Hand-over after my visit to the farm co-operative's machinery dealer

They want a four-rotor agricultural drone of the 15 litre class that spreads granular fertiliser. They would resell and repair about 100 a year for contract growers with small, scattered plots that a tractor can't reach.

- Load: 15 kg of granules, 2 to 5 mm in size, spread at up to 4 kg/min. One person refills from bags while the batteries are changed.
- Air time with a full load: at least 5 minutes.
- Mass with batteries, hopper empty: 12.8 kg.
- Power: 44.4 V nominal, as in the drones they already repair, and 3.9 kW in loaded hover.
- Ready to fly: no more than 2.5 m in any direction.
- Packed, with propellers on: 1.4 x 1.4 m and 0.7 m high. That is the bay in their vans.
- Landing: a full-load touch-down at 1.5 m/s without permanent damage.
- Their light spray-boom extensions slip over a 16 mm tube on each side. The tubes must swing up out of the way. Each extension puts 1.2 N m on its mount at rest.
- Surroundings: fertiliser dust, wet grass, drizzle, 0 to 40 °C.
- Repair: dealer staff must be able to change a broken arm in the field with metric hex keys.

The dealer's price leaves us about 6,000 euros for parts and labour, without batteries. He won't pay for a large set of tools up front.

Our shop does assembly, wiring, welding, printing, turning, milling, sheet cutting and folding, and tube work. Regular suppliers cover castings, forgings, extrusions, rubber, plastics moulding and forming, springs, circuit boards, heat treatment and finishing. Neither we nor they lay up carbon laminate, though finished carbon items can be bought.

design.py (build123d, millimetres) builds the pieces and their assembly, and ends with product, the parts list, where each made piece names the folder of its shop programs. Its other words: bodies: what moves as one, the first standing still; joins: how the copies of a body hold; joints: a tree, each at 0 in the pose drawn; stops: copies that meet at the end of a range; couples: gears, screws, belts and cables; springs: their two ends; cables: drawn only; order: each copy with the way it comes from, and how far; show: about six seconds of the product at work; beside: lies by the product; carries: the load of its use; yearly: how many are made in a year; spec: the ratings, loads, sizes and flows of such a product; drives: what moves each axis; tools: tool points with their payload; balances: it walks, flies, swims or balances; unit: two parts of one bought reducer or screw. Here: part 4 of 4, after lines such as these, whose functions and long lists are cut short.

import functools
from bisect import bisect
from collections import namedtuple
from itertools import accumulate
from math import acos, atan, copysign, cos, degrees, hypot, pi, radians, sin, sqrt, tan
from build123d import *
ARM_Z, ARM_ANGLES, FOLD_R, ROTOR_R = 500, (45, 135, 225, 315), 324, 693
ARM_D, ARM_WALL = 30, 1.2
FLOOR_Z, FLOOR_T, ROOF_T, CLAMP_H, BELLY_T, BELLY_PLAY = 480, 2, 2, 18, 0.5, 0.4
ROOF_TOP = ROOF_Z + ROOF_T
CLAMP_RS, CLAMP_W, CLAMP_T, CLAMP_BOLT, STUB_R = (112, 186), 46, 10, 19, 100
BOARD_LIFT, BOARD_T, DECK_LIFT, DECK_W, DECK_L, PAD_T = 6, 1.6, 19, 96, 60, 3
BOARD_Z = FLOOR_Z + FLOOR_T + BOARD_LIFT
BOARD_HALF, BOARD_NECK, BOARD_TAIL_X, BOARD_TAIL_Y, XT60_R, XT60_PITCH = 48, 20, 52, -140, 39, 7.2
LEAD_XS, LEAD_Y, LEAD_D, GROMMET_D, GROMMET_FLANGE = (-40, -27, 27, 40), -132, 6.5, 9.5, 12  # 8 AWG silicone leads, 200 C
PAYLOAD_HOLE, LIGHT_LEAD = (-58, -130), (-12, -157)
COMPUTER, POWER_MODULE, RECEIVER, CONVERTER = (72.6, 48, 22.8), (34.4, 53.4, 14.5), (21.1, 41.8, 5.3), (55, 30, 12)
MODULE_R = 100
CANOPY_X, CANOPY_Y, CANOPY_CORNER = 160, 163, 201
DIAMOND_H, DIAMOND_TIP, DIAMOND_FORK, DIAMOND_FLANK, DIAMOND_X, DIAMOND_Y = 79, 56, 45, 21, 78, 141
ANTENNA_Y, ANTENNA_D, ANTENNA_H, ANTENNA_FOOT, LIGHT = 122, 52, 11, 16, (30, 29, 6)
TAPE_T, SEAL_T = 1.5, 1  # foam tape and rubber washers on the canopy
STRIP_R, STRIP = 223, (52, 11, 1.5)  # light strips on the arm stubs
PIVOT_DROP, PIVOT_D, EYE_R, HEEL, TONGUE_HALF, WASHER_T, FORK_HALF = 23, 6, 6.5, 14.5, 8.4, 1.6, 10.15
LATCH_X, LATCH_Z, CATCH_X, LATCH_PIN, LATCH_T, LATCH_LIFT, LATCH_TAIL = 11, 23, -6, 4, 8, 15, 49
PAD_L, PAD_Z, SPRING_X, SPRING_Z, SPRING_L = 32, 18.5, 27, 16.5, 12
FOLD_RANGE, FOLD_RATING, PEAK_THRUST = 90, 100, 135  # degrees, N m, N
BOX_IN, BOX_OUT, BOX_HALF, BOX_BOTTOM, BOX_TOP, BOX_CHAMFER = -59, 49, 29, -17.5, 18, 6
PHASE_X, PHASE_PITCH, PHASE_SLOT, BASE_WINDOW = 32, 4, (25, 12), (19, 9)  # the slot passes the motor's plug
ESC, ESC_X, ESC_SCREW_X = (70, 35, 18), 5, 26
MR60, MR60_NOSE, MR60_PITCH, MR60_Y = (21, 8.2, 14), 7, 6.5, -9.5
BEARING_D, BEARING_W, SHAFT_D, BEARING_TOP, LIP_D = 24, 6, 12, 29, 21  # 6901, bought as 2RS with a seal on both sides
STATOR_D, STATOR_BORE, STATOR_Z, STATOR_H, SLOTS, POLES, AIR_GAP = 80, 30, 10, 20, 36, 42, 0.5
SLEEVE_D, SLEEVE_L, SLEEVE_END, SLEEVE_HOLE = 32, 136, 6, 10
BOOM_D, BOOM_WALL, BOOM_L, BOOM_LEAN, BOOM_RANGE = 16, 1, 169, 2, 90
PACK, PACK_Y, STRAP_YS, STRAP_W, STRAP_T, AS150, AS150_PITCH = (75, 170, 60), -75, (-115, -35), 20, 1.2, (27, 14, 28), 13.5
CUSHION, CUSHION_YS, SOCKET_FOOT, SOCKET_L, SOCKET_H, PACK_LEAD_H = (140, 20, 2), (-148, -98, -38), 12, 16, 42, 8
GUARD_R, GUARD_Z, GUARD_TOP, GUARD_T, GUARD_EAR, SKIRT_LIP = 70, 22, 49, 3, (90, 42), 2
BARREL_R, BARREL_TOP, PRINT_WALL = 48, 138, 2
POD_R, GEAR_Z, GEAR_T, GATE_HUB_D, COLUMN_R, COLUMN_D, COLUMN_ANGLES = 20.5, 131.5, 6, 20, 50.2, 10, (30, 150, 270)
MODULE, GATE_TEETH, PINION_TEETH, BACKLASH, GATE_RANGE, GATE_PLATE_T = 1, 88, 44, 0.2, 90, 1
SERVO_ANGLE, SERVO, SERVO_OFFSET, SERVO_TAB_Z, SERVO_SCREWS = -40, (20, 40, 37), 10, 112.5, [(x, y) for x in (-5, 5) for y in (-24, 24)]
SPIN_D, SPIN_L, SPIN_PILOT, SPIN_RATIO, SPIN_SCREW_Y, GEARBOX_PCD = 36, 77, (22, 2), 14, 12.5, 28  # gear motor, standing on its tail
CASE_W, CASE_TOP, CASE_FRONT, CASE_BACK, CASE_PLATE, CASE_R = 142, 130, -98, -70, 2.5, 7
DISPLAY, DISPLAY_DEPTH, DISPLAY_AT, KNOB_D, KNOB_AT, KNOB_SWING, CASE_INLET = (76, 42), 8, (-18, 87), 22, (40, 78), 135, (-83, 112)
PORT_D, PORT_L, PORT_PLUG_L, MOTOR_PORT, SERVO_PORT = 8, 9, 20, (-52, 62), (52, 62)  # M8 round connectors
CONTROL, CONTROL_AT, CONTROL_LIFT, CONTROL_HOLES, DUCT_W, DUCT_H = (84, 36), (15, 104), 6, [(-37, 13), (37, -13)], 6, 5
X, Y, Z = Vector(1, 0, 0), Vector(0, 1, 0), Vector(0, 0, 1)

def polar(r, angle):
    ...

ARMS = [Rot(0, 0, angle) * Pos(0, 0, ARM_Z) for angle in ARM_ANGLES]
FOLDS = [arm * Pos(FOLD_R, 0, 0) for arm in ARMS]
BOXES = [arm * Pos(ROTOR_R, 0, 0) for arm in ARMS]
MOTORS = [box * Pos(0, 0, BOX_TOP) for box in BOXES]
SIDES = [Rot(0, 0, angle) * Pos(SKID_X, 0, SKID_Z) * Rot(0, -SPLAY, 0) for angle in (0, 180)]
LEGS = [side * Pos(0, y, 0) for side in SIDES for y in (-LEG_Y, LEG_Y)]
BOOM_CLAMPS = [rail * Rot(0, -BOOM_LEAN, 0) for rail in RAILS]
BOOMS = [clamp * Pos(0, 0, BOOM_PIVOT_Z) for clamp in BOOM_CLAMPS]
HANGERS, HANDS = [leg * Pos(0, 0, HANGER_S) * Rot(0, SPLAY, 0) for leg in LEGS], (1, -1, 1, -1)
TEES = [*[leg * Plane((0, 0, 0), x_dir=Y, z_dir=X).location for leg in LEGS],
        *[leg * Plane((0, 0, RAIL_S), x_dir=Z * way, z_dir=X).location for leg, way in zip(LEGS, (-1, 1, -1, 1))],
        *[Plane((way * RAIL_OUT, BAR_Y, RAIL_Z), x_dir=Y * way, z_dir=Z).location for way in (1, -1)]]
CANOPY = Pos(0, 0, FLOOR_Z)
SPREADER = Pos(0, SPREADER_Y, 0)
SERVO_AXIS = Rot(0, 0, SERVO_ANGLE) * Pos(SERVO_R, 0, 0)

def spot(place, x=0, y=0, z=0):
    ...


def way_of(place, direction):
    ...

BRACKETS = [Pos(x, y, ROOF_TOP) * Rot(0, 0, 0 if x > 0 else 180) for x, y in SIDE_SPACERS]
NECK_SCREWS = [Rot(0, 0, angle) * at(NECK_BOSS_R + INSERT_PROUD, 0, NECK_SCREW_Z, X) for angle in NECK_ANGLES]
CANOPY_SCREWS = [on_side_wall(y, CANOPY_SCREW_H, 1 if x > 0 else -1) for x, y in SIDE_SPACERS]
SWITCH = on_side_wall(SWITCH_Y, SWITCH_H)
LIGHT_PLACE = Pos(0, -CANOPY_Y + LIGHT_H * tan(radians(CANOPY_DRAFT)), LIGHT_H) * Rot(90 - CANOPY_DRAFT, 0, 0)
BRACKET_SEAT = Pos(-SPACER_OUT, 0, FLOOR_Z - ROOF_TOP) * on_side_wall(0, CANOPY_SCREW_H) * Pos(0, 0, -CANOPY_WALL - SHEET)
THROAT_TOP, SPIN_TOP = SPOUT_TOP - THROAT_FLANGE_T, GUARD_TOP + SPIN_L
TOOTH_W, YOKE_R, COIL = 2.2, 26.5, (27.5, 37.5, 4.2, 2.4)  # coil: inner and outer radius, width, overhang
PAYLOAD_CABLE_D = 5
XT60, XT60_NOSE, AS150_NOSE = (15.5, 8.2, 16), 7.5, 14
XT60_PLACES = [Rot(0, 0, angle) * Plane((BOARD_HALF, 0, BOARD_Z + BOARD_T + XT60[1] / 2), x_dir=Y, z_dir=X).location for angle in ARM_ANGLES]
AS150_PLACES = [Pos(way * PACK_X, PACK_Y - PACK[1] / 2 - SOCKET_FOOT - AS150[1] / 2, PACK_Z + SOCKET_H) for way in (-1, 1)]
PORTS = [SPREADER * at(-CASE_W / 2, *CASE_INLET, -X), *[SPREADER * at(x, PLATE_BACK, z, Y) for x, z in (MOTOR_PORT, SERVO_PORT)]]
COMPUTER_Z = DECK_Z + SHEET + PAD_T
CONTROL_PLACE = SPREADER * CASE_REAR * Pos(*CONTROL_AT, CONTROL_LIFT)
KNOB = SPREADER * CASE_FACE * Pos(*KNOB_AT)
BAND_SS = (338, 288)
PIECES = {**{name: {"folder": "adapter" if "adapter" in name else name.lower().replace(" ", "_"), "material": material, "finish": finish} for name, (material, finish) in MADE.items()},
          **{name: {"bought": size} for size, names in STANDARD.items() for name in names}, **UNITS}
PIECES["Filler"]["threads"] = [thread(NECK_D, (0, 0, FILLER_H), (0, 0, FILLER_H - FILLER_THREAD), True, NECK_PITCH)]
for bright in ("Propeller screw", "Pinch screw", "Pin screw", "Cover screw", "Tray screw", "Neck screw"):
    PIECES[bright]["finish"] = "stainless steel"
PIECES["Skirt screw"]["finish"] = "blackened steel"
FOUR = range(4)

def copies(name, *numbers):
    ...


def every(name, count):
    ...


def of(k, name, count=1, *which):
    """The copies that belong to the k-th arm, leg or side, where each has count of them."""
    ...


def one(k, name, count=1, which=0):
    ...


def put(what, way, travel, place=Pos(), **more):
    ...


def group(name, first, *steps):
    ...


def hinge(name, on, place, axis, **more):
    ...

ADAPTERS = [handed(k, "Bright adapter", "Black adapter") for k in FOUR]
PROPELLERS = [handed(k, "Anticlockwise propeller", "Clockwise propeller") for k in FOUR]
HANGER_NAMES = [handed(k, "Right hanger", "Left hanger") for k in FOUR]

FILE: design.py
BODIES, JOINS, JOINTS, STOPS, SPRINGS, DRIVES = {"frame": ["Lower plate-1"]}, [], [], [], [], []

for k in FOUR:
    arm, catch, rotor, fold = f"arm {k + 1}", f"latch {k + 1}", f"rotor {k + 1}", FOLDS[k]
    inner, outer, hook = one(k, "Inner socket"), one(k, "Outer socket"), one(k, "Latch")
    BODIES[arm] = [outer, one(k, "Latch pin", 2, 1), *of(k, "Arm rivet", 6, 2, 3, 4, 5), *of(k, "Pinch screw", 4, 1, 2, 3), *of(k, "Cover screw", 4), *of(k, "Controller screw", 2),
                   *of(k, "Motor screw", 4), *of(k, "Bearing outer ring", 2), *of(k, "Hinge washer", 2), one(k, "Fold bush", 2, 1),
                   *[one(k, name) for name in ("Latch spring", "Outer arm", "Motor box", "Collar", "Phase grommet", "Box cover", "Speed controller", "Phase socket", "Phase plug",
                                               "Motor base", "Stator", "Winding", "Outer spacer")]]
    BODIES[catch] = [hook]
    BODIES[rotor] = [*[one(k, name) for name in ("Bell cap", "Bell ring", "Magnet ring", "Motor shaft", "Inner spacer", "Shaft washer", "Shaft screw", "Clamp plate")],
                     *of(k, "Bearing inner ring", 2), ADAPTERS[k], PROPELLERS[k], *of(k, "Adapter screw", 4), *of(k, "Propeller screw", 4)]
    JOINTS += [hinge(arm, "frame", fold * Pos(0, 0, -PIVOT_DROP), Y, range=[0, FOLD_RANGE], after={catch: LATCH_LIFT}, holds_by=[hook, one(k, "Latch pin", 2)]),
               hinge(catch, arm, fold * Pos(LATCH_X, 0, LATCH_Z), Y, range=[0, LATCH_LIFT]), hinge(rotor, arm, MOTORS[k], -Z if k % 2 else Z)]
    STOPS += [*[{"joint": arm, "at": end, "between": [outer, inner]} for end in (0, FOLD_RANGE)], *[{"joint": catch, "at": end, "between": [hook, outer]} for end in (0, LATCH_LIFT)]]
    SPRINGS += [{"copy": one(k, "Latch spring"), "from": [arm, list(spot(fold, SPRING_X, 0, SPRING_Z))], "to": [catch, list(spot(fold, SPRING_X, 0, SPRING_Z + SPRING_L))]}]
    DRIVES += [{"joint": rotor, "by": [one(k, "Stator"), one(k, "Magnet ring")], "rated": 3, "peak": 5, "speed": 4100 * 6, "brake": False}]
    JOINS += [[one(k, "Arm stub"), inner, "clamp"], [one(k, "Outer arm"), outer, "clamp"], [one(k, "Outer arm"), one(k, "Motor box"), "clamp"], [one(k, "Collar"), one(k, "Motor box"), "clamp"],
              [one(k, "Latch pin", 2), inner, "glue"], [one(k, "Latch pin", 2, 1), outer, "glue"], [one(k, "Stator"), one(k, "Motor base"), "glue"],
              [one(k, "Bell cap"), one(k, "Bell ring"), "glue"], [one(k, "Magnet ring"), one(k, "Bell ring"), "glue"], [one(k, "Motor shaft"), one(k, "Bell cap"), "glue"],
              [one(k, "Shaft screw"), one(k, "Motor shaft"), "glue"], *[[screw, one(k, "Bell cap"), "glue"] for screw in of(k, "Adapter screw", 4)],
              *[[screw, ADAPTERS[k], "glue"] for screw in of(k, "Propeller screw", 4)], *[[screw, one(k, "Motor base"), "glue"] for screw in of(k, "Motor screw", 4)],
              [one(k, "Pin screw"), one(k, "Hinge pin"), "glue"], *[[washer, outer, "glue"] for washer in of(k, "Hinge washer", 2)],
              *[[bush, socket, "glue"] for bush, socket in zip(of(k, "Fold bush", 2), (inner, outer))], [one(k, "Light strip"), one(k, "Arm stub"), "glue"],
              [one(k, "Stub bush"), one(k, "Arm stub"), "press"], *[[one(k, "Arm stub"), clamp, "clamp"] for clamp in of(k, "Root clamp", 2)],
              *[[rivet, one(k, "Outer arm" if n > 1 else "Arm stub"), "stake"] for n, rivet in enumerate(of(k, "Arm rivet", 6))], [one(k, "Bracket rivet"), "Upper plate-1", "stake"],
              [one(k, "Phase plug"), one(k, "Phase socket"), "press"],
              [one(k, "Arm socket"), "Power board-1", "solder"], [one(k, "Arm plug"), one(k, "Arm socket"), "press"], [one(k, "Clinch nut"), one(k, "Canopy bracket"), "press"],
              [one(k, "Phase grommet"), one(k, "Motor base"), "snap"], [one(k, "Leg"), one(k, "Leg socket"), "clamp"], [one(k, "Skid sleeve"), one(k // 2, "Skid"), "press"]]

for k in range(2):
    boom = f"boom {k + 1}"
    BODIES[boom] = [one(k, name) for name in ("Boom knuckle", "Boom stub", "Boom rivet")]
    JOINTS += [hinge(boom, "frame", BOOMS[k], Y, range=[0, BOOM_RANGE], holds_by=[one(k, "Boom washer"), one(k, "Boom knuckle")])]
    STOPS += [{"joint": boom, "at": end, "between": [one(k, "Boom knuckle"), one(k, "Boom clamp")]} for end in (0, BOOM_RANGE)]
    JOINS += [[one(k, "Boom clamp"), one(k, "Side rail"), "glue"], [one(k, "Battery plug"), one(k, "Pack socket"), "press"], [one(k, "Fuse stud"), "Power board-1", "solder"]]

SERVO_RATIO = GATE_TEETH / PINION_TEETH
BODIES.update({"disc": ["Disc motor shaft-1", "Disc-1", "Hub insert-1", "Set screw-1"], "agitator": ["Agitator shaft-1", "Agitator-1", "Hub insert-2", "Set screw-2"], "gate": ["Gate-1"],
               "gate servo": ["Servo output-1", "Pinion-1", *every("Pinion screw", 4)], "knob": ["Potentiometer shaft-1", "Knob-1"]})
# the gate goes only as far as its servo turns it, and the knob's stops are inside the potentiometer
JOINTS += [hinge("disc", "frame", SPREADER * Pos(0, 0, GUARD_TOP), Z), hinge("agitator", "frame", SPREADER * Pos(0, 0, SPIN_TOP), Z), hinge("gate", "frame", SPREADER * Pos(0, 0, GEAR_Z), Z),
           hinge("gate servo", "frame", SPREADER * SERVO_AXIS * Pos(0, 0, GEAR_Z), -Z, range=[0, GATE_RANGE * SERVO_RATIO]),
           hinge("knob", "frame", SPREADER * Pos(KNOB_AT[0], CASE_FRONT, KNOB_AT[1]), Y, range=[-KNOB_SWING, KNOB_SWING], holds_by=["Potentiometer shaft-1", "Potentiometer-1"])]
DRIVES += [{"joint": "disc", "by": ["Disc motor-1", "Disc motor shaft-1"], "rated": 0.06, "peak": 0.16, "speed": 1200 * 6, "brake": False},
           {"joint": "gate servo", "by": ["Servo-1", "Servo output-1"], "rated": 1, "peak": 2, "speed": 300, "brake": False}]
FRAME_THREADS = [(every("Floor screw", 24), 2 * every("Root clamp", 8) + every("Frame spacer", 8)), (every("Frame bolt", 8), every("Root clamp", 8)),
                 (every("Roof screw", 12) + every("Bracket screw", 4), every("Root clamp", 8) + copies("Frame spacer", 5, 6, 7, 8, 1, 2, 3, 4)),
                 (every("Stub screw", 4), every("Root clamp", 8)[::2]), (every("Socket screw", 16), [one(n // 4, "Leg socket") for n in range(16)])]
JOINS += [["Filler-1", "Tank-1", "weld"], *[[name, "Tank-1", "crimp"] for name in every("Rivet nut", 8) + every("Wing rivet nut", 8)],
          *[[name, "Throat-1", "press"] for name in every("Throat insert", 6)], *[[name, "Guard skirt-1", "press"] for name in every("Skirt insert", 4)], ["Lip seal-1", "Pod cap-1", "press"],
          *[[plug, socket, "press"] for plug, socket in zip(every("Lead plug", 3), every("Panel socket", 3))], ["Belly cover-1", "Lower plate-1", "glue"],
          *[[screw, part, "glue"] for screws, parts in FRAME_THREADS for screw, part in zip(screws, parts)],
          ["Hub insert-1", "Disc-1", "press"], ["Hub insert-2", "Agitator-1", "press"], ["Knob-1", "Potentiometer shaft-1", "press"],
          *[[name, "Lower plate-1", "snap"] for name in every("Grommet", 5)], ["Display-1", "Control case-1", "glue"], ["Display glass-1", "Display-1", "glue"],
          ["Damping pad-1", "Deck-1", "glue"], ["Flight computer-1", "Damping pad-1", "glue"], *[[name, "Upper plate-1", "glue"] for name in ("Power module-1", "Receiver-1", "Converter-1")],
          *[[pad, side, "glue"] for pad, top in (("Antenna pad-1", "Antenna-1"), ("Light pad-1", "Status light-1")) for side in (top, "Canopy-1")],
          ["Cable band-1", "Leg-4", "tie"], ["Cable tie-1", "Leg-4", "tie"],
          ["Throat seal-1", "Spout-1", "glue"], ["Carrier-1", "Barrel-1", "glue"], *[[name, "Tray-1", "glue"] for name in every("Cushion", 3)], ["Cushion-4", "Pack-1", "glue"],
          ["Hatch seal-1", "Hatch lid-1", "glue"], ["Lock pin-1", "Tray rail-2", "snap"],
          *[[strap, held, "tie"] for strap in every("Strap", 2) for held in ("Tray-1", "Pack-1", "Pack-2")]]


def motor_steps(k):
    shaft_up = BEARING_TOP + 15
    return [group(f"bell {k + 1}", one(k, "Bell cap"), put(one(k, "Motor shaft"), Z, 50), put(one(k, "Bell ring"), -Z, 10), put(one(k, "Magnet ring"), -Z, 30)),
            group(f"motor {k + 1}", one(k, "Motor base"), put(one(k, "Phase grommet"), -Z, 8), put([one(k, "Stator"), one(k, "Winding")], Z, 30),
                  put([one(k, "Bearing outer ring", 2, 1), one(k, "Bearing inner ring", 2, 1)], -Z, 35), put([one(k, "Outer spacer"), one(k, "Inner spacer")], -Z, 30),
                  put([one(k, "Bearing outer ring", 2), one(k, "Bearing inner ring", 2)], -Z, 10), put(f"@bell {k + 1}", Z, shaft_up),
                  put(one(k, "Shaft washer"), -Z, 5), put(one(k, "Shaft screw"), -Z, 15), put(ADAPTERS[k], Z, 10), put(of(k, "Adapter screw", 4), Z, 40))]


def arm_steps(k):
    arm, rivets = ARMS[k], lambda *pair: [put(one(k, "Arm rivet", 6, n), Y * way, 10, arm) for n, way in zip(pair, (1, -1))]
    return [*motor_steps(k),
            group(f"cover {k + 1}", one(k, "Box cover"), put([one(k, "Speed controller"), one(k, "Phase socket")], Z, 10), put(of(k, "Controller screw", 2), -Z, 10),
                  put(one(k, "Phase plug"), -X, 12, arm)),
            group(f"outer arm {k + 1}", one(k, "Motor box"), put(one(k, "Collar"), -X, 15, arm), put(one(k, "Outer arm"), -X, 45, arm), put(one(k, "Outer socket"), -X, 45, arm),
                  put(one(k, "Fold bush", 2, 1), -X, 20, arm), *[put(washer, Y * way, 10, arm) for washer, way in zip(of(k, "Hinge washer", 2), (-1, 1))],
                  put(of(k, "Pinch screw", 4, 1, 2, 3), Y, 20, arm), *rivets(2, 3), *rivets(4, 5), put(f"@motor {k + 1}", Z, 15), put(of(k, "Motor screw", 4), -Z, 45),
                  put(f"@cover {k + 1}", -Z, 35), put(of(k, "Cover screw", 4), -Z, 12)),
            group(f"arm {k + 1}", one(k, "Inner socket"), put(one(k, "Latch pin", 2), Y, 20, arm), put(one(k, "Fold bush", 2), X, 20, arm), put(one(k, "Arm stub"), -X, 45, arm),
                  put(one(k, "Stub bush"), -X, 12, arm), put(one(k, "Pinch screw", 4), Y, 20, arm), *rivets(0, 1), put(one(k, "Light strip"), Y * HANDS[k], 10, arm),
                  put(f"@outer arm {k + 1}", X, 25, arm), put(one(k, "Hinge pin"), -Y, 40, arm), put(one(k, "Pin washer"), Y, 5, arm),
                  put(one(k, "Pin screw"), Y, 12, arm), put(one(k, "Latch spring"), Z, 10), put(one(k, "Latch"), Z, 25), put(one(k, "Latch pin", 2, 1), Y, 20, arm)),
            put(f"@arm {k + 1}", X, 110, arm), put(one(k, "Stub screw"), Z, 10), put(one(k, "Arm plug"), X, 12, arm)]


def tee_steps(k):
    return [put(one(k, "Tee half", 2), Z, 20, TEES[k]), put(one(k, "Tee half", 2, 1), -Z, 20, TEES[k]), put(of(k, "Tee bolt", 2), Z, 35, TEES[k]), put(of(k, "Tee nut", 2), -Z, 10, TEES[k])]


def leg_steps(k):
    leg = LEGS[k]
    return [put(one(k, "Leg"), -Z, 120, leg), put(one(k, "Hanger bolt"), -Y * HANDS[k], 35, leg), put(one(k, "Hanger nut"), Y * HANDS[k], 10, leg),
            put(one(k, "Leg socket"), Z, 45, leg), put([one(k, "Leg bolt"), one(k, "Leg pinch screw")], Y, 35, leg), put(one(k, "Leg nut"), -Y, 10, leg)]


def side_steps(k):
    side, clamp = SIDES[k], BOOM_CLAMPS[k]
    return [group(f"rail {k + 1}", one(k, "Side rail"), put(one(k, "Boom clamp"), Y, 130, side), put(one(k, "Boom clamp bolt"), X, 35, clamp), put(one(k, "Boom clamp nut"), -X, 10, clamp)),
            put(f"@rail {k + 1}", X, 40, side), *tee_steps(4 + 2 * k), *tee_steps(5 + 2 * k), put(one(k, "Skid"), -Z, 20, side), *tee_steps(2 * k), *tee_steps(2 * k + 1),
            put(one(k, "Skid sleeve", 2), -Y, SLEEVE_L, side), put(one(k, "Skid sleeve", 2, 1), Y, SLEEVE_L, side)]


def boom_steps(k):
    boom = BOOMS[k]
    return [group(f"boom {k + 1}", one(k, "Boom knuckle"), put(one(k, "Boom stub"), Z, 25, boom), put(one(k, "Boom rivet"), Y, 20, boom)),
            put(f"@boom {k + 1}", X, 30, boom), put(one(k, "Boom washer"), -Y, 5, boom), put(one(k, "Boom bolt"), -Y, 30, boom), put(one(k, "Boom nut"), Y, 10, boom)]


ORDER = [
    {"put": ["Tank-1"]}, put(every("Rivet nut", 4) + every("Wing rivet nut", 8), Z, 20), put(copies("Rivet nut", 5, 6, 7, 8), -Z, 20),
    put("Filler-1", Z, 10), put("Cap gasket-1", Z, 10), put("Filler cap-1", Z, 20),
    group("spout", "Spout-1", put("Throat seal-1", Z, 5)), put("@spout", -Z, 20), put(every("Throat screw", 4), -Z, 30),
    put(every("Tray rail", 2), Z, 45), put(every("Tray screw", 4), Z, 30),
    put(HANGER_NAMES, Z, 20), put(every("Tank screw", 8), Z, 20), *[step for k in FOUR for step in leg_steps(k)], *side_steps(0), *side_steps(1),
    group("power", "Power board-1", put(every("Arm socket", 4), Z, 10), put(every("Fuse stud", 2), -Z, 15), put("Main fuse-1", Z, 15), put(every("Fuse nut", 2), Z, 15)),
    group("floor", "Lower plate-1", put("Belly cover-1", -Z, 10), put(every("Grommet", 5), -Z, 10),
          *[step for n, part in enumerate(every("Root clamp", 8)) for step in (put(part, Z, 10), put(copies("Floor screw", n + 1, n + 9), -Z, 12))],
          *[step for n, part in enumerate(every("Frame spacer", 8)) for step in (put(part, Z, 10), put(copies("Floor screw", n + 17), -Z, 12))],
          put(every("Board spacer", 6), Z, 10), put("@power", Z, 10), put(every("Deck spacer", 4), Z, 10), put("Deck-1", Z, 10),
          put(every("Deck bolt", 4) + every("Board bolt", 2), Z, 45), put(every("Board nut", 6), -Z, 15)),
    put("@floor", Z, 30), put(every("Socket screw", 16), Z, 15), *[step for k in FOUR for step in arm_steps(k)],
    *[group(f"bracket {k + 1}", one(k, "Canopy bracket"), put(one(k, "Clinch nut"), -Z, 4, BRACKETS[k] * BRACKET_SEAT)) for k in FOUR],
    group("roof", "Upper plate-1", *[put(f"@bracket {k + 1}", Z, 30) for k in FOUR], put(every("Bracket rivet", 4), Z, 10)),
    put("@roof", Z, 30), put(every("Roof screw", 12) + every("Bracket screw", 4), Z, 15), put(every("Frame bolt", 8), Z, 35),
    put("Damping pad-1", Z, 15), put(["Flight computer-1", "Power module-1", "Receiver-1", "Converter-1"], Z, 15),
    group("throat", "Throat-1", put(every("Throat insert", 3), -Z, 12), *[put(f"Throat insert-{n}", Z, 12, place) for n, place in enumerate(NECK_SCREWS, 4)]),
    group("agitator", "Agitator-1", put("Hub insert-2", Y, 8)), group("disc", "Disc-1", put("Hub insert-1", Y, 8)),
    group("pod cap", "Pod cap-1", put("Lip seal-1", Z, 8)), group("skirt", "Guard skirt-1", put(every("Skirt insert", 4), Z, 12)),
    group("case", "Control case-1", put("Panel socket-1", -X, 15), put("Socket nut-1", X, 10), put(["Display-1", "Display glass-1"], -Y, 20),
          put(["Potentiometer-1", "Potentiometer shaft-1"], Y, 45), put("Potentiometer nut-1", -Y, 20), put("Knob-1", -Y, 15)),
    group("back", "Case back-1", put(copies("Panel socket", 2, 3), Y, 15), put(copies("Socket nut", 2, 3), -Y, 10)),
    group("carrier", "Carrier-1", put("Barrel-1", Y, 30), put("@back", -Y, 15), put(every("Back screw", 4), -Y, 16), put("Control board-1", -Y, 10), put(every("Control screw", 2), -Y, 12),
          put("@case", -Y, 20), put(every("Case screw", 4), Y, 15)),
    group("spreader", "Guard-1", put("@skirt", -Z, 10), put(every("Skirt screw", 4), Z, 15), put(["Disc motor-1", "Disc motor shaft-1", "Agitator shaft-1"], Z, 30),
          put(every("Disc motor screw", 2), -Z, 10), put("Motor pod-1", Z, 110), put("@pod cap", Z, 35), put(every("Pod cap screw", 2), Z, 20), put("@carrier", Z, 110),
          put(every("Guard screw", 4), -Z, 15), {"put": ["Servo-1", "Servo output-1"], "path": [list(way_of(SERVO_AXIS, 7.5 * X)), [0, 0, 45]]}, put(every("Servo screw", 4), Z, 15), put("Lead plug-2", Y, 12), put("Lead plug-3", Y, 12),
          put("Gate-1", Z, 25), put("Pinion-1", Z, 10), put(every("Pinion screw", 4), Z, 14), put("Gate plate-1", Z, 20), put("@agitator", Z, 20), put("Set screw-2", Y, 12),
          put("@throat", Z, 25), put(every("Barrel screw", 3), -Z, 105), put("@disc", -Z, 25), put("Set screw-1", Y, 12)),

    put("@spreader", -Z, 20), *[put(f"Neck screw-{n}", Z, 15, place) for n, place in enumerate(NECK_SCREWS, 1)], put("Lead plug-1", -X, 12),
    put("Cross bar-1", -Z, 150), *tee_steps(8), *tee_steps(9), *boom_steps(0), *boom_steps(1),
    {"put": ["Cable band-1", "Cable tie-1"], "in_place": "tied"},
    group("canopy", "Canopy-1", put("Antenna pad-1", Z, 10), put("Antenna-1", Z, 10), put("Light pad-1", -Y, 10), put(["Status light-1", "Light lens-1"], -Y, 10),
          put("Main switch-1", -Z, 20, SWITCH), put("Switch washer-1", Z, 20, SWITCH), put("Switch nut-1", Z, 20, SWITCH)),
    put("@canopy", Z, 70), *[put(of(k, name, 2), Z, 12, CANOPY_SCREWS[2 * k]) for k in range(2) for name in ("Canopy washer", "Canopy screw")],
    put(PROPELLERS, Z, 20), put(every("Clamp plate", 4), Z, 10), put(every("Propeller screw", 16), Z, 25),
    group("hatch", "Hatch lid-1", put("Hatch seal-1", -Z, 5)), put("@hatch", -Y, 280),
    group("packs", "Tray-1", put(every("Cushion", 3), Z, 10), put(["Pack-1", "Pack socket-1"], Z, 10), put("Cushion-4", X, 10), put(["Pack-2", "Pack socket-2"], Z, 70),
          {"put": every("Strap", 2), "in_place": "threaded"}),
    put("@packs", -Y, 210), put("Lock pin-1", Z, 25), put(every("Battery plug", 2), Z, 20),
    put("Spare propeller-1", Z, 20)]


def point(position, direction, place=Pos(), body="frame"):
    return [body, list(spot(place, *position)), list(way_of(place, Vector(direction).normalized()))]


def cable(d, colour, *points):
    return {"d": d, "finish": f"{colour} rubber", "through": list(points)}


def plugged(name):
    """Comes down into a plug on the control board."""
    return point((*CONTROL_PLUGS[name], BOARD_T + 3), -Z, CONTROL_PLACE)


def arm_run(k, y, z_root=0):
    """Through the stub's bush, and on to the speed controller. The waves on both sides of the fold give the 36 mm that it takes."""
    arm, body = ARMS[k], f"arm {k + 1}"
    waves = lambda start, count, on: [point((start + WAVE_STEP * n, y, WAVE_H * (-1) ** n), X, arm, on) for n in range(count)]
    return [point((STUB_R, y, z_root), X, arm), point((STUB_R + 20, y, z_root), X, arm), *waves(STUB_R + 55, 4, "frame"), point((FOLD_R - 12, y, 0), X, arm),
            point((FOLD_R + 12, y, 0), X, arm, body), *waves(FOLD_R + 50, 7, body), point((ROTOR_R + BOX_IN - 4, y, -2), X, arm, body),
            point((ROTOR_R + ESC_X - ESC[0] / 2, y, BOX_BOTTOM + ESC[2] / 2), X, arm, body)]


def phase_run(k, n):
    """Down through the box's roof, and in a loop to the plug: long enough for the cover to hang beside the box while it is plugged."""
    box, body, z, r = BOXES[k], f"arm {k + 1}", BOX_BOTTOM + ESC[2] + MR60[1] / 2, 14.5 + n * PHASE_PITCH
    x, y = -MR60[2] - 14, MR60_Y + 14.5
    return [point((PHASE_X, n * PHASE_PITCH, STATOR_Z - COIL[3] - 0.5), -Z, MOTORS[k], body), point((PHASE_X, n * PHASE_PITCH, BOX_TOP - 2), -Z, box, body),
            point((PHASE_X - 11, n * PHASE_PITCH + 5, z), (-1, 0.9, 0), box, body), point((-4, y + r, z), -X, box, body), point((x, y + r, z), -X, box, body),
            point((x - r, y, z), -Y, box, body), point((x, y - r, z), X, box, body), point((-MR60[2], MR60_Y - n * MR60_PITCH, z), X, box, body)]


def strip_run(k):
    """In through the canopy's notch, round the outer clamp, and over the upper plate to the converter."""
    arm, hand, (i, j) = ARMS[k], HANDS[k], QUARTERS[k]
    return [point((STRIP_R, hand * (ARM_D / 2 + 1), 0), -X, arm), point((CANOPY_CORNER + 2, hand * 13.8, -12.5), -X, arm), point((CANOPY_CORNER - 7, hand * 24, -9), (-0.3, hand, 0.5), arm),
            point((CANOPY_CORNER - 7, hand * 31, 15), Z, arm), point((CANOPY_CORNER - 17, hand * 31, OVER_ROOF - ARM_Z), -X, arm),
            *([point((i * 74, 30, OVER_ROOF + 8), -Y), point((i * 70, -45, OVER_ROOF + 8), -Y)] if j > 0 else []),
            point((i * 42, -76 + 3 * j, CONVERTER_Z + 2), -X * i), point((i * (17 - 2 * j), CONVERTER_PORT, CONVERTER_Z), -Y)]


# Rails. 44.4 V (50.4 V full): two packs in series through the 150 A fuse, which is for short circuits; AS150U plugs for 150 A, 8 AWG silicone leads, the power board's MOSFET switch.
#   Hover takes 88 A with a full load. The speed controllers report their current, and the flight computer holds the sum to 120 A, but for bursts of 200 A for 5 s in a minute.
#   The locking toggle in the canopy sets and resets the switch's latch, and so cuts every drive; if its lead breaks, the switch stays as it is.
#   One of the toggle's two contacts, off and on, is always closed. Once the board has found first off and then on closed since the packs were plugged in,
#   it sends the flight computer an all-clear while on stays closed. Without it the rotors don't start.
#   Each rotor: XT60 socket, two 12 AWG wires in the arm, its 80 A speed controller, MR60 plug, three phase leads; a signal lead from the flight computer.
# 5 V, 3 A: power module behind a 2 A fuse, to the flight computer. Receiver, antenna with compass, and status light each have one lead from the computer, for 5 V and data.
# 12 V, 5 A: converter behind a 3 A fuse, for the four light strips and for one cable down the left tail leg, whose third core is the flight computer's spread signal.
#   It plugs into the spreader's case. That board pulses the disc motor (1.2 A) behind a self-resetting fuse, stops it and shuts the gate if it stalls,
#   makes 5 V, 2 A for the gate servo and the display, and reads the knob. Motor and servo plug into the back of the case.
PORT_X, PORT_Y, PORT_Z, OVER_ROOF = COMPUTER[0] / 2 - 1, COMPUTER[1] / 2 - 1, COMPUTER_Z + COMPUTER[2] / 2, ROOF_TOP + 6
MODULE_X, MODULE_Z, CONVERTER_Z, BOARD_TOP = POWER_MODULE[0] / 2 - 1 - MODULE_R, ROOF_TOP + POWER_MODULE[2] / 2, ROOF_TOP + CONVERTER[2] / 2, BOARD_Z + BOARD_T
CONVERTER_PORT = CONVERTER[1] / 2 - 1 - MODULE_R
HEADERS = {"module": (0, 40), "converter": (0, -38), "switch": (-18, -60), "all-clear": (-10, -42)}
CONTROL_PLUGS = {"supply": (-37, 3), "motor": (-37, -9.25), "display": (-7, -13), "servo": (21, -13), "knob": (9, -13)}
CONTROL_Y = CASE_BACK - CONTROL_LIFT - BOARD_T
WAVE_STEP, WAVE_H = 38, 9
QUARTERS = [[1 if v > 0 else -1 for v in polar(1, angle)] for angle in ARM_ANGLES]
PAYLOAD_RUN = [point((PAYLOAD_HOLE[0] + 4, LEAD_Y, 508), -Z), point((*PAYLOAD_HOLE, FLOOR_Z - 3), -Z), point((-100, -142, 440), (-1, 0, -0.6)), point((22, 6, 392), (0, -0.3, -1), LEGS[3]),
               point((12, 0, BAND_SS[0] + 12), -Z, LEGS[3]), point((12, 0, BAND_SS[1] - 8), -Z, LEGS[3]), point((3, -15, 232), (-0.5, -0.3, -1), LEGS[3]),
               point((-130, -66, 178), (1, 0.9, -0.5)), point((-114, -26, 140), (0.1, 0.5, -1)), point((0, 0, PORT_PLUG_L), -Z, PORTS[0])]
CABLES = []
for k, (i, j) in enumerate(QUARTERS):
    CABLES += [*[cable(4.2, colour, point((way * XT60_PITCH / 2, 0, XT60[2]), Z, XT60_PLACES[k]), *arm_run(k, way * 4, -2)) for way, colour in ((1, "red"), (-1, "black"))],
               cable(2, "white", point((i * PORT_X, j * 15, PORT_Z), X * i), point((i * 53, j * 27, 517), (0.2 * i, j, -1)), *arm_run(k, 0, 4)),
               *[cable(3.5, "black", *phase_run(k, n)) for n in (-1, 0, 1)], cable(1.6, "black", *strip_run(k))]
CABLES += [
    *[cable(LEAD_D, colour, point((way * AS150_PITCH / 2, AS150[1] / 2 + SOCKET_FOOT, PACK_LEAD_H - SOCKET_H), -Y, place), point((way * AS150_PITCH / 2, 0, -SOCKET_L), Z, place))
      for place in AS150_PLACES for way, colour in ((-1, "red"), (1, "black"))],
    *[cable(LEAD_D, ("red", "black")[n % 2], point(((n % 2 - 0.5) * AS150_PITCH, 0, AS150[2]), Z, AS150_PLACES[n // 2]), point((x, LEAD_Y, FLOOR_Z - 4), Z), point((x, LEAD_Y, BOARD_Z), Z)) for n, x in enumerate(LEAD_XS)],
    cable(3, "red", point((*HEADERS["module"], BOARD_TOP), Z), point((-16, 42, MODULE_Z), -X), point((MODULE_X, 17, MODULE_Z), -X)),
    cable(3, "red", point((*HEADERS["converter"], BOARD_TOP), Z), point((0, -54, CONVERTER_Z), -Y), point((0, CONVERTER_PORT, CONVERTER_Z), -Y)),
    cable(1.2, "white", point((*HEADERS["all-clear"], BOARD_TOP), Z), point((-5, -PORT_Y, PORT_Z), Y)),
    # the leads of switch, antenna and light lie in loops, so that they are plugged in with the canopy held 150 above its place
    cable(2.6, "red", point((*HEADERS["switch"], BOARD_TOP), Z), point((-6, -60, OVER_ROOF + 7), X), point((60, -62, OVER_ROOF + 3), (1, -0.3, 0)), point((122, -40, OVER_ROOF), Y),
          point((122, 30, OVER_ROOF), Y), point((137, 45, 514), (0.3, 0, -1)), point((130, 20, 498), -Y), point((122, -30, 499), -Y), point((0, 0, -18), Z, CANOPY * SWITCH)),
    cable(3, "black", point((0, ANTENNA_Y, FLOOR_Z + DIAMOND_H + TAPE_T), -Z), point((-16, ANTENNA_Y, OVER_ROOF + 6), -X), point((-62, 92, OVER_ROOF), -Y), point((0, 78, OVER_ROOF), X),
          point((48, 62, OVER_ROOF), -Y), point((24, 46, OVER_ROOF), -X), point((10, PORT_Y, PORT_Z), -Y)),
    cable(2, "black", point((-LIGHT[0] / 2, 0, TAPE_T + LIGHT[2] / 2), -X, CANOPY * LIGHT_PLACE), point((-36, -170, 480), -Z), point((-24, -164, 466), (1, 0.4, 0)), point((*LIGHT_LEAD, FLOOR_Z - 2), Z),
          point((*LIGHT_LEAD, ROOF_TOP), Z), point((4, -142, OVER_ROOF + 4), X), point((62, -112, OVER_ROOF), Y), point((52, -56, OVER_ROOF), (-0.6, 1, 0)), point((12, -PORT_Y, PORT_Z), Y)),
    cable(3, "grey", point((MODULE_X, 0, MODULE_Z), X), point((-PORT_X, 0, PORT_Z), X)),
    cable(2, "grey", point((MODULE_R - RECEIVER[0] / 2 + 1, 0, ROOF_TOP + RECEIVER[2] / 2), -X), point((PORT_X, 0, PORT_Z), -X)),
    cable(PAYLOAD_CABLE_D, "black", point((-CONVERTER[0] / 2, -MODULE_R, CONVERTER_Z), -X), point((-50, -112, OVER_ROOF + 2), (-0.5, -1, -0.1)), *PAYLOAD_RUN),
    cable(1.2, "white", point((-12, -PORT_Y, PORT_Z), -Y), point((-44, -70, OVER_ROOF), (-0.3, -1, 0)), point((-50, -112, OVER_ROOF + 2), (-0.5, -1, -0.1)), *PAYLOAD_RUN),
    *[cable(1.8, colour, point((-SPIN_D / 2, y, GUARD_TOP + 2.5), -X, SPREADER), point((-BARREL_R - 1, y, GUARD_TOP + 2.5), -X, SPREADER),
            point((-60 - y, -18, GUARD_TOP + 8), (0, -1, 0.3), SPREADER), point((0, 0, PORT_PLUG_L), -Z, PORTS[1])) for y, colour in ((-1.25, "red"), (1.25, "black"))],
    cable(3, "black", point((0, SERVO_OFFSET - SERVO[1] / 2, SERVO_TAB_Z - 23), -Y, SPREADER * SERVO_AXIS), point((38, -59, 80), -Z, SPREADER), point((54, -56, 72), (1, 0.4, 0), SPREADER),
          point((70, -40, 66), (0, 1, -0.2), SPREADER), point((61, -31, 63), -X, SPREADER), point((0, 0, PORT_PLUG_L), -Z, PORTS[2])),
    cable(3, "grey", point((0, 0, -PORT_L), -Z, PORTS[0]), point((-36, CASE_INLET[0] - 7, CASE_INLET[1]), X, SPREADER), plugged("supply")),
    cable(3, "grey", point((0, 0, -PORT_L), -Z, PORTS[1]), point((-44, CONTROL_Y - 8, 72), (0.7, 0, 1), SPREADER), point((-28, CONTROL_Y - 10, 88), (0.7, 0, 1), SPREADER), plugged("motor")),
    cable(3, "grey", point((0, 0, -PORT_L), -Z, PORTS[2]), point((56, CONTROL_Y - 10, 74), Z, SPREADER), point((48, CONTROL_Y - 12, 91), -X, SPREADER), plugged("servo")),
    cable(3, "grey", point((-8.5, 0, -8), -X, KNOB), plugged("knob")),
    cable(3, "grey", point((*CONTROL_PLUGS["display"], CASE_BACK - CASE_FRONT - CONTROL_LIFT - DISPLAY_DEPTH), -Z, CONTROL_PLACE), plugged("display"))]

ROTORS = lambda turns: {f"rotor {k + 1}": 360 * turns for k in FOUR}
EACH = lambda name, value, count=4: {f"{name} {k + 1}": value for k in range(count)}

product = {
    "name": "Four-rotor agricultural drone, 15 L",
    "yearly": 100,
    "pieces": PIECES, "bodies": BODIES, "joins": JOINS, "joints": JOINTS, "stops": STOPS, "springs": SPRINGS, "drives": DRIVES, "cables": CABLES, "order": ORDER,
    "couples": [{"follows": "gate", "drive": "gate servo", "ratio": 1 / SERVO_RATIO, "between": ["Gate-1", "Pinion-1"]},
                {"follows": "agitator", "drive": "disc", "ratio": 1 / SPIN_RATIO, "between": ["Agitator shaft-1", "Disc motor shaft-1"], "unit": True}],
    "tools": [{"on": "Tank-1", "at": [0, 15, 285], "payload_kg": 15}],
    "carries": [{"on": ["Tank-1"], "newtons": 150}],
    "balances": True,  # it flies
    "beside": ["Spare propeller-1"],
    "show": [{"move": EACH("latch", LATCH_LIFT), "seconds": 0.3}, {"move": EACH("arm", FOLD_RANGE), "seconds": 1}, {"move": EACH("arm", 0), "seconds": 1},
             {"move": EACH("latch", 0), "seconds": 0.2}, {"move": {**ROTORS(1), **EACH("boom", BOOM_RANGE, 2), "knob": 90}, "seconds": 1},
             {"move": {**ROTORS(4), "disc": 720, "gate servo": GATE_RANGE * SERVO_RATIO}, "seconds": 1, "steady": True},
             {"move": {**ROTORS(10), "disc": 2520}, "seconds": 2, "steady": True}],
    "spec": {"grams": 9700 + 2 * 1550,
             "volts": 44.4, "watts": 3900,
             "loads": [{"on": "Motor base-1", "newtons": PEAK_THRUST, "way": [0, 0, 1]}, {"joint": "arm 1", "newton_metres": FOLD_RATING}]},
}
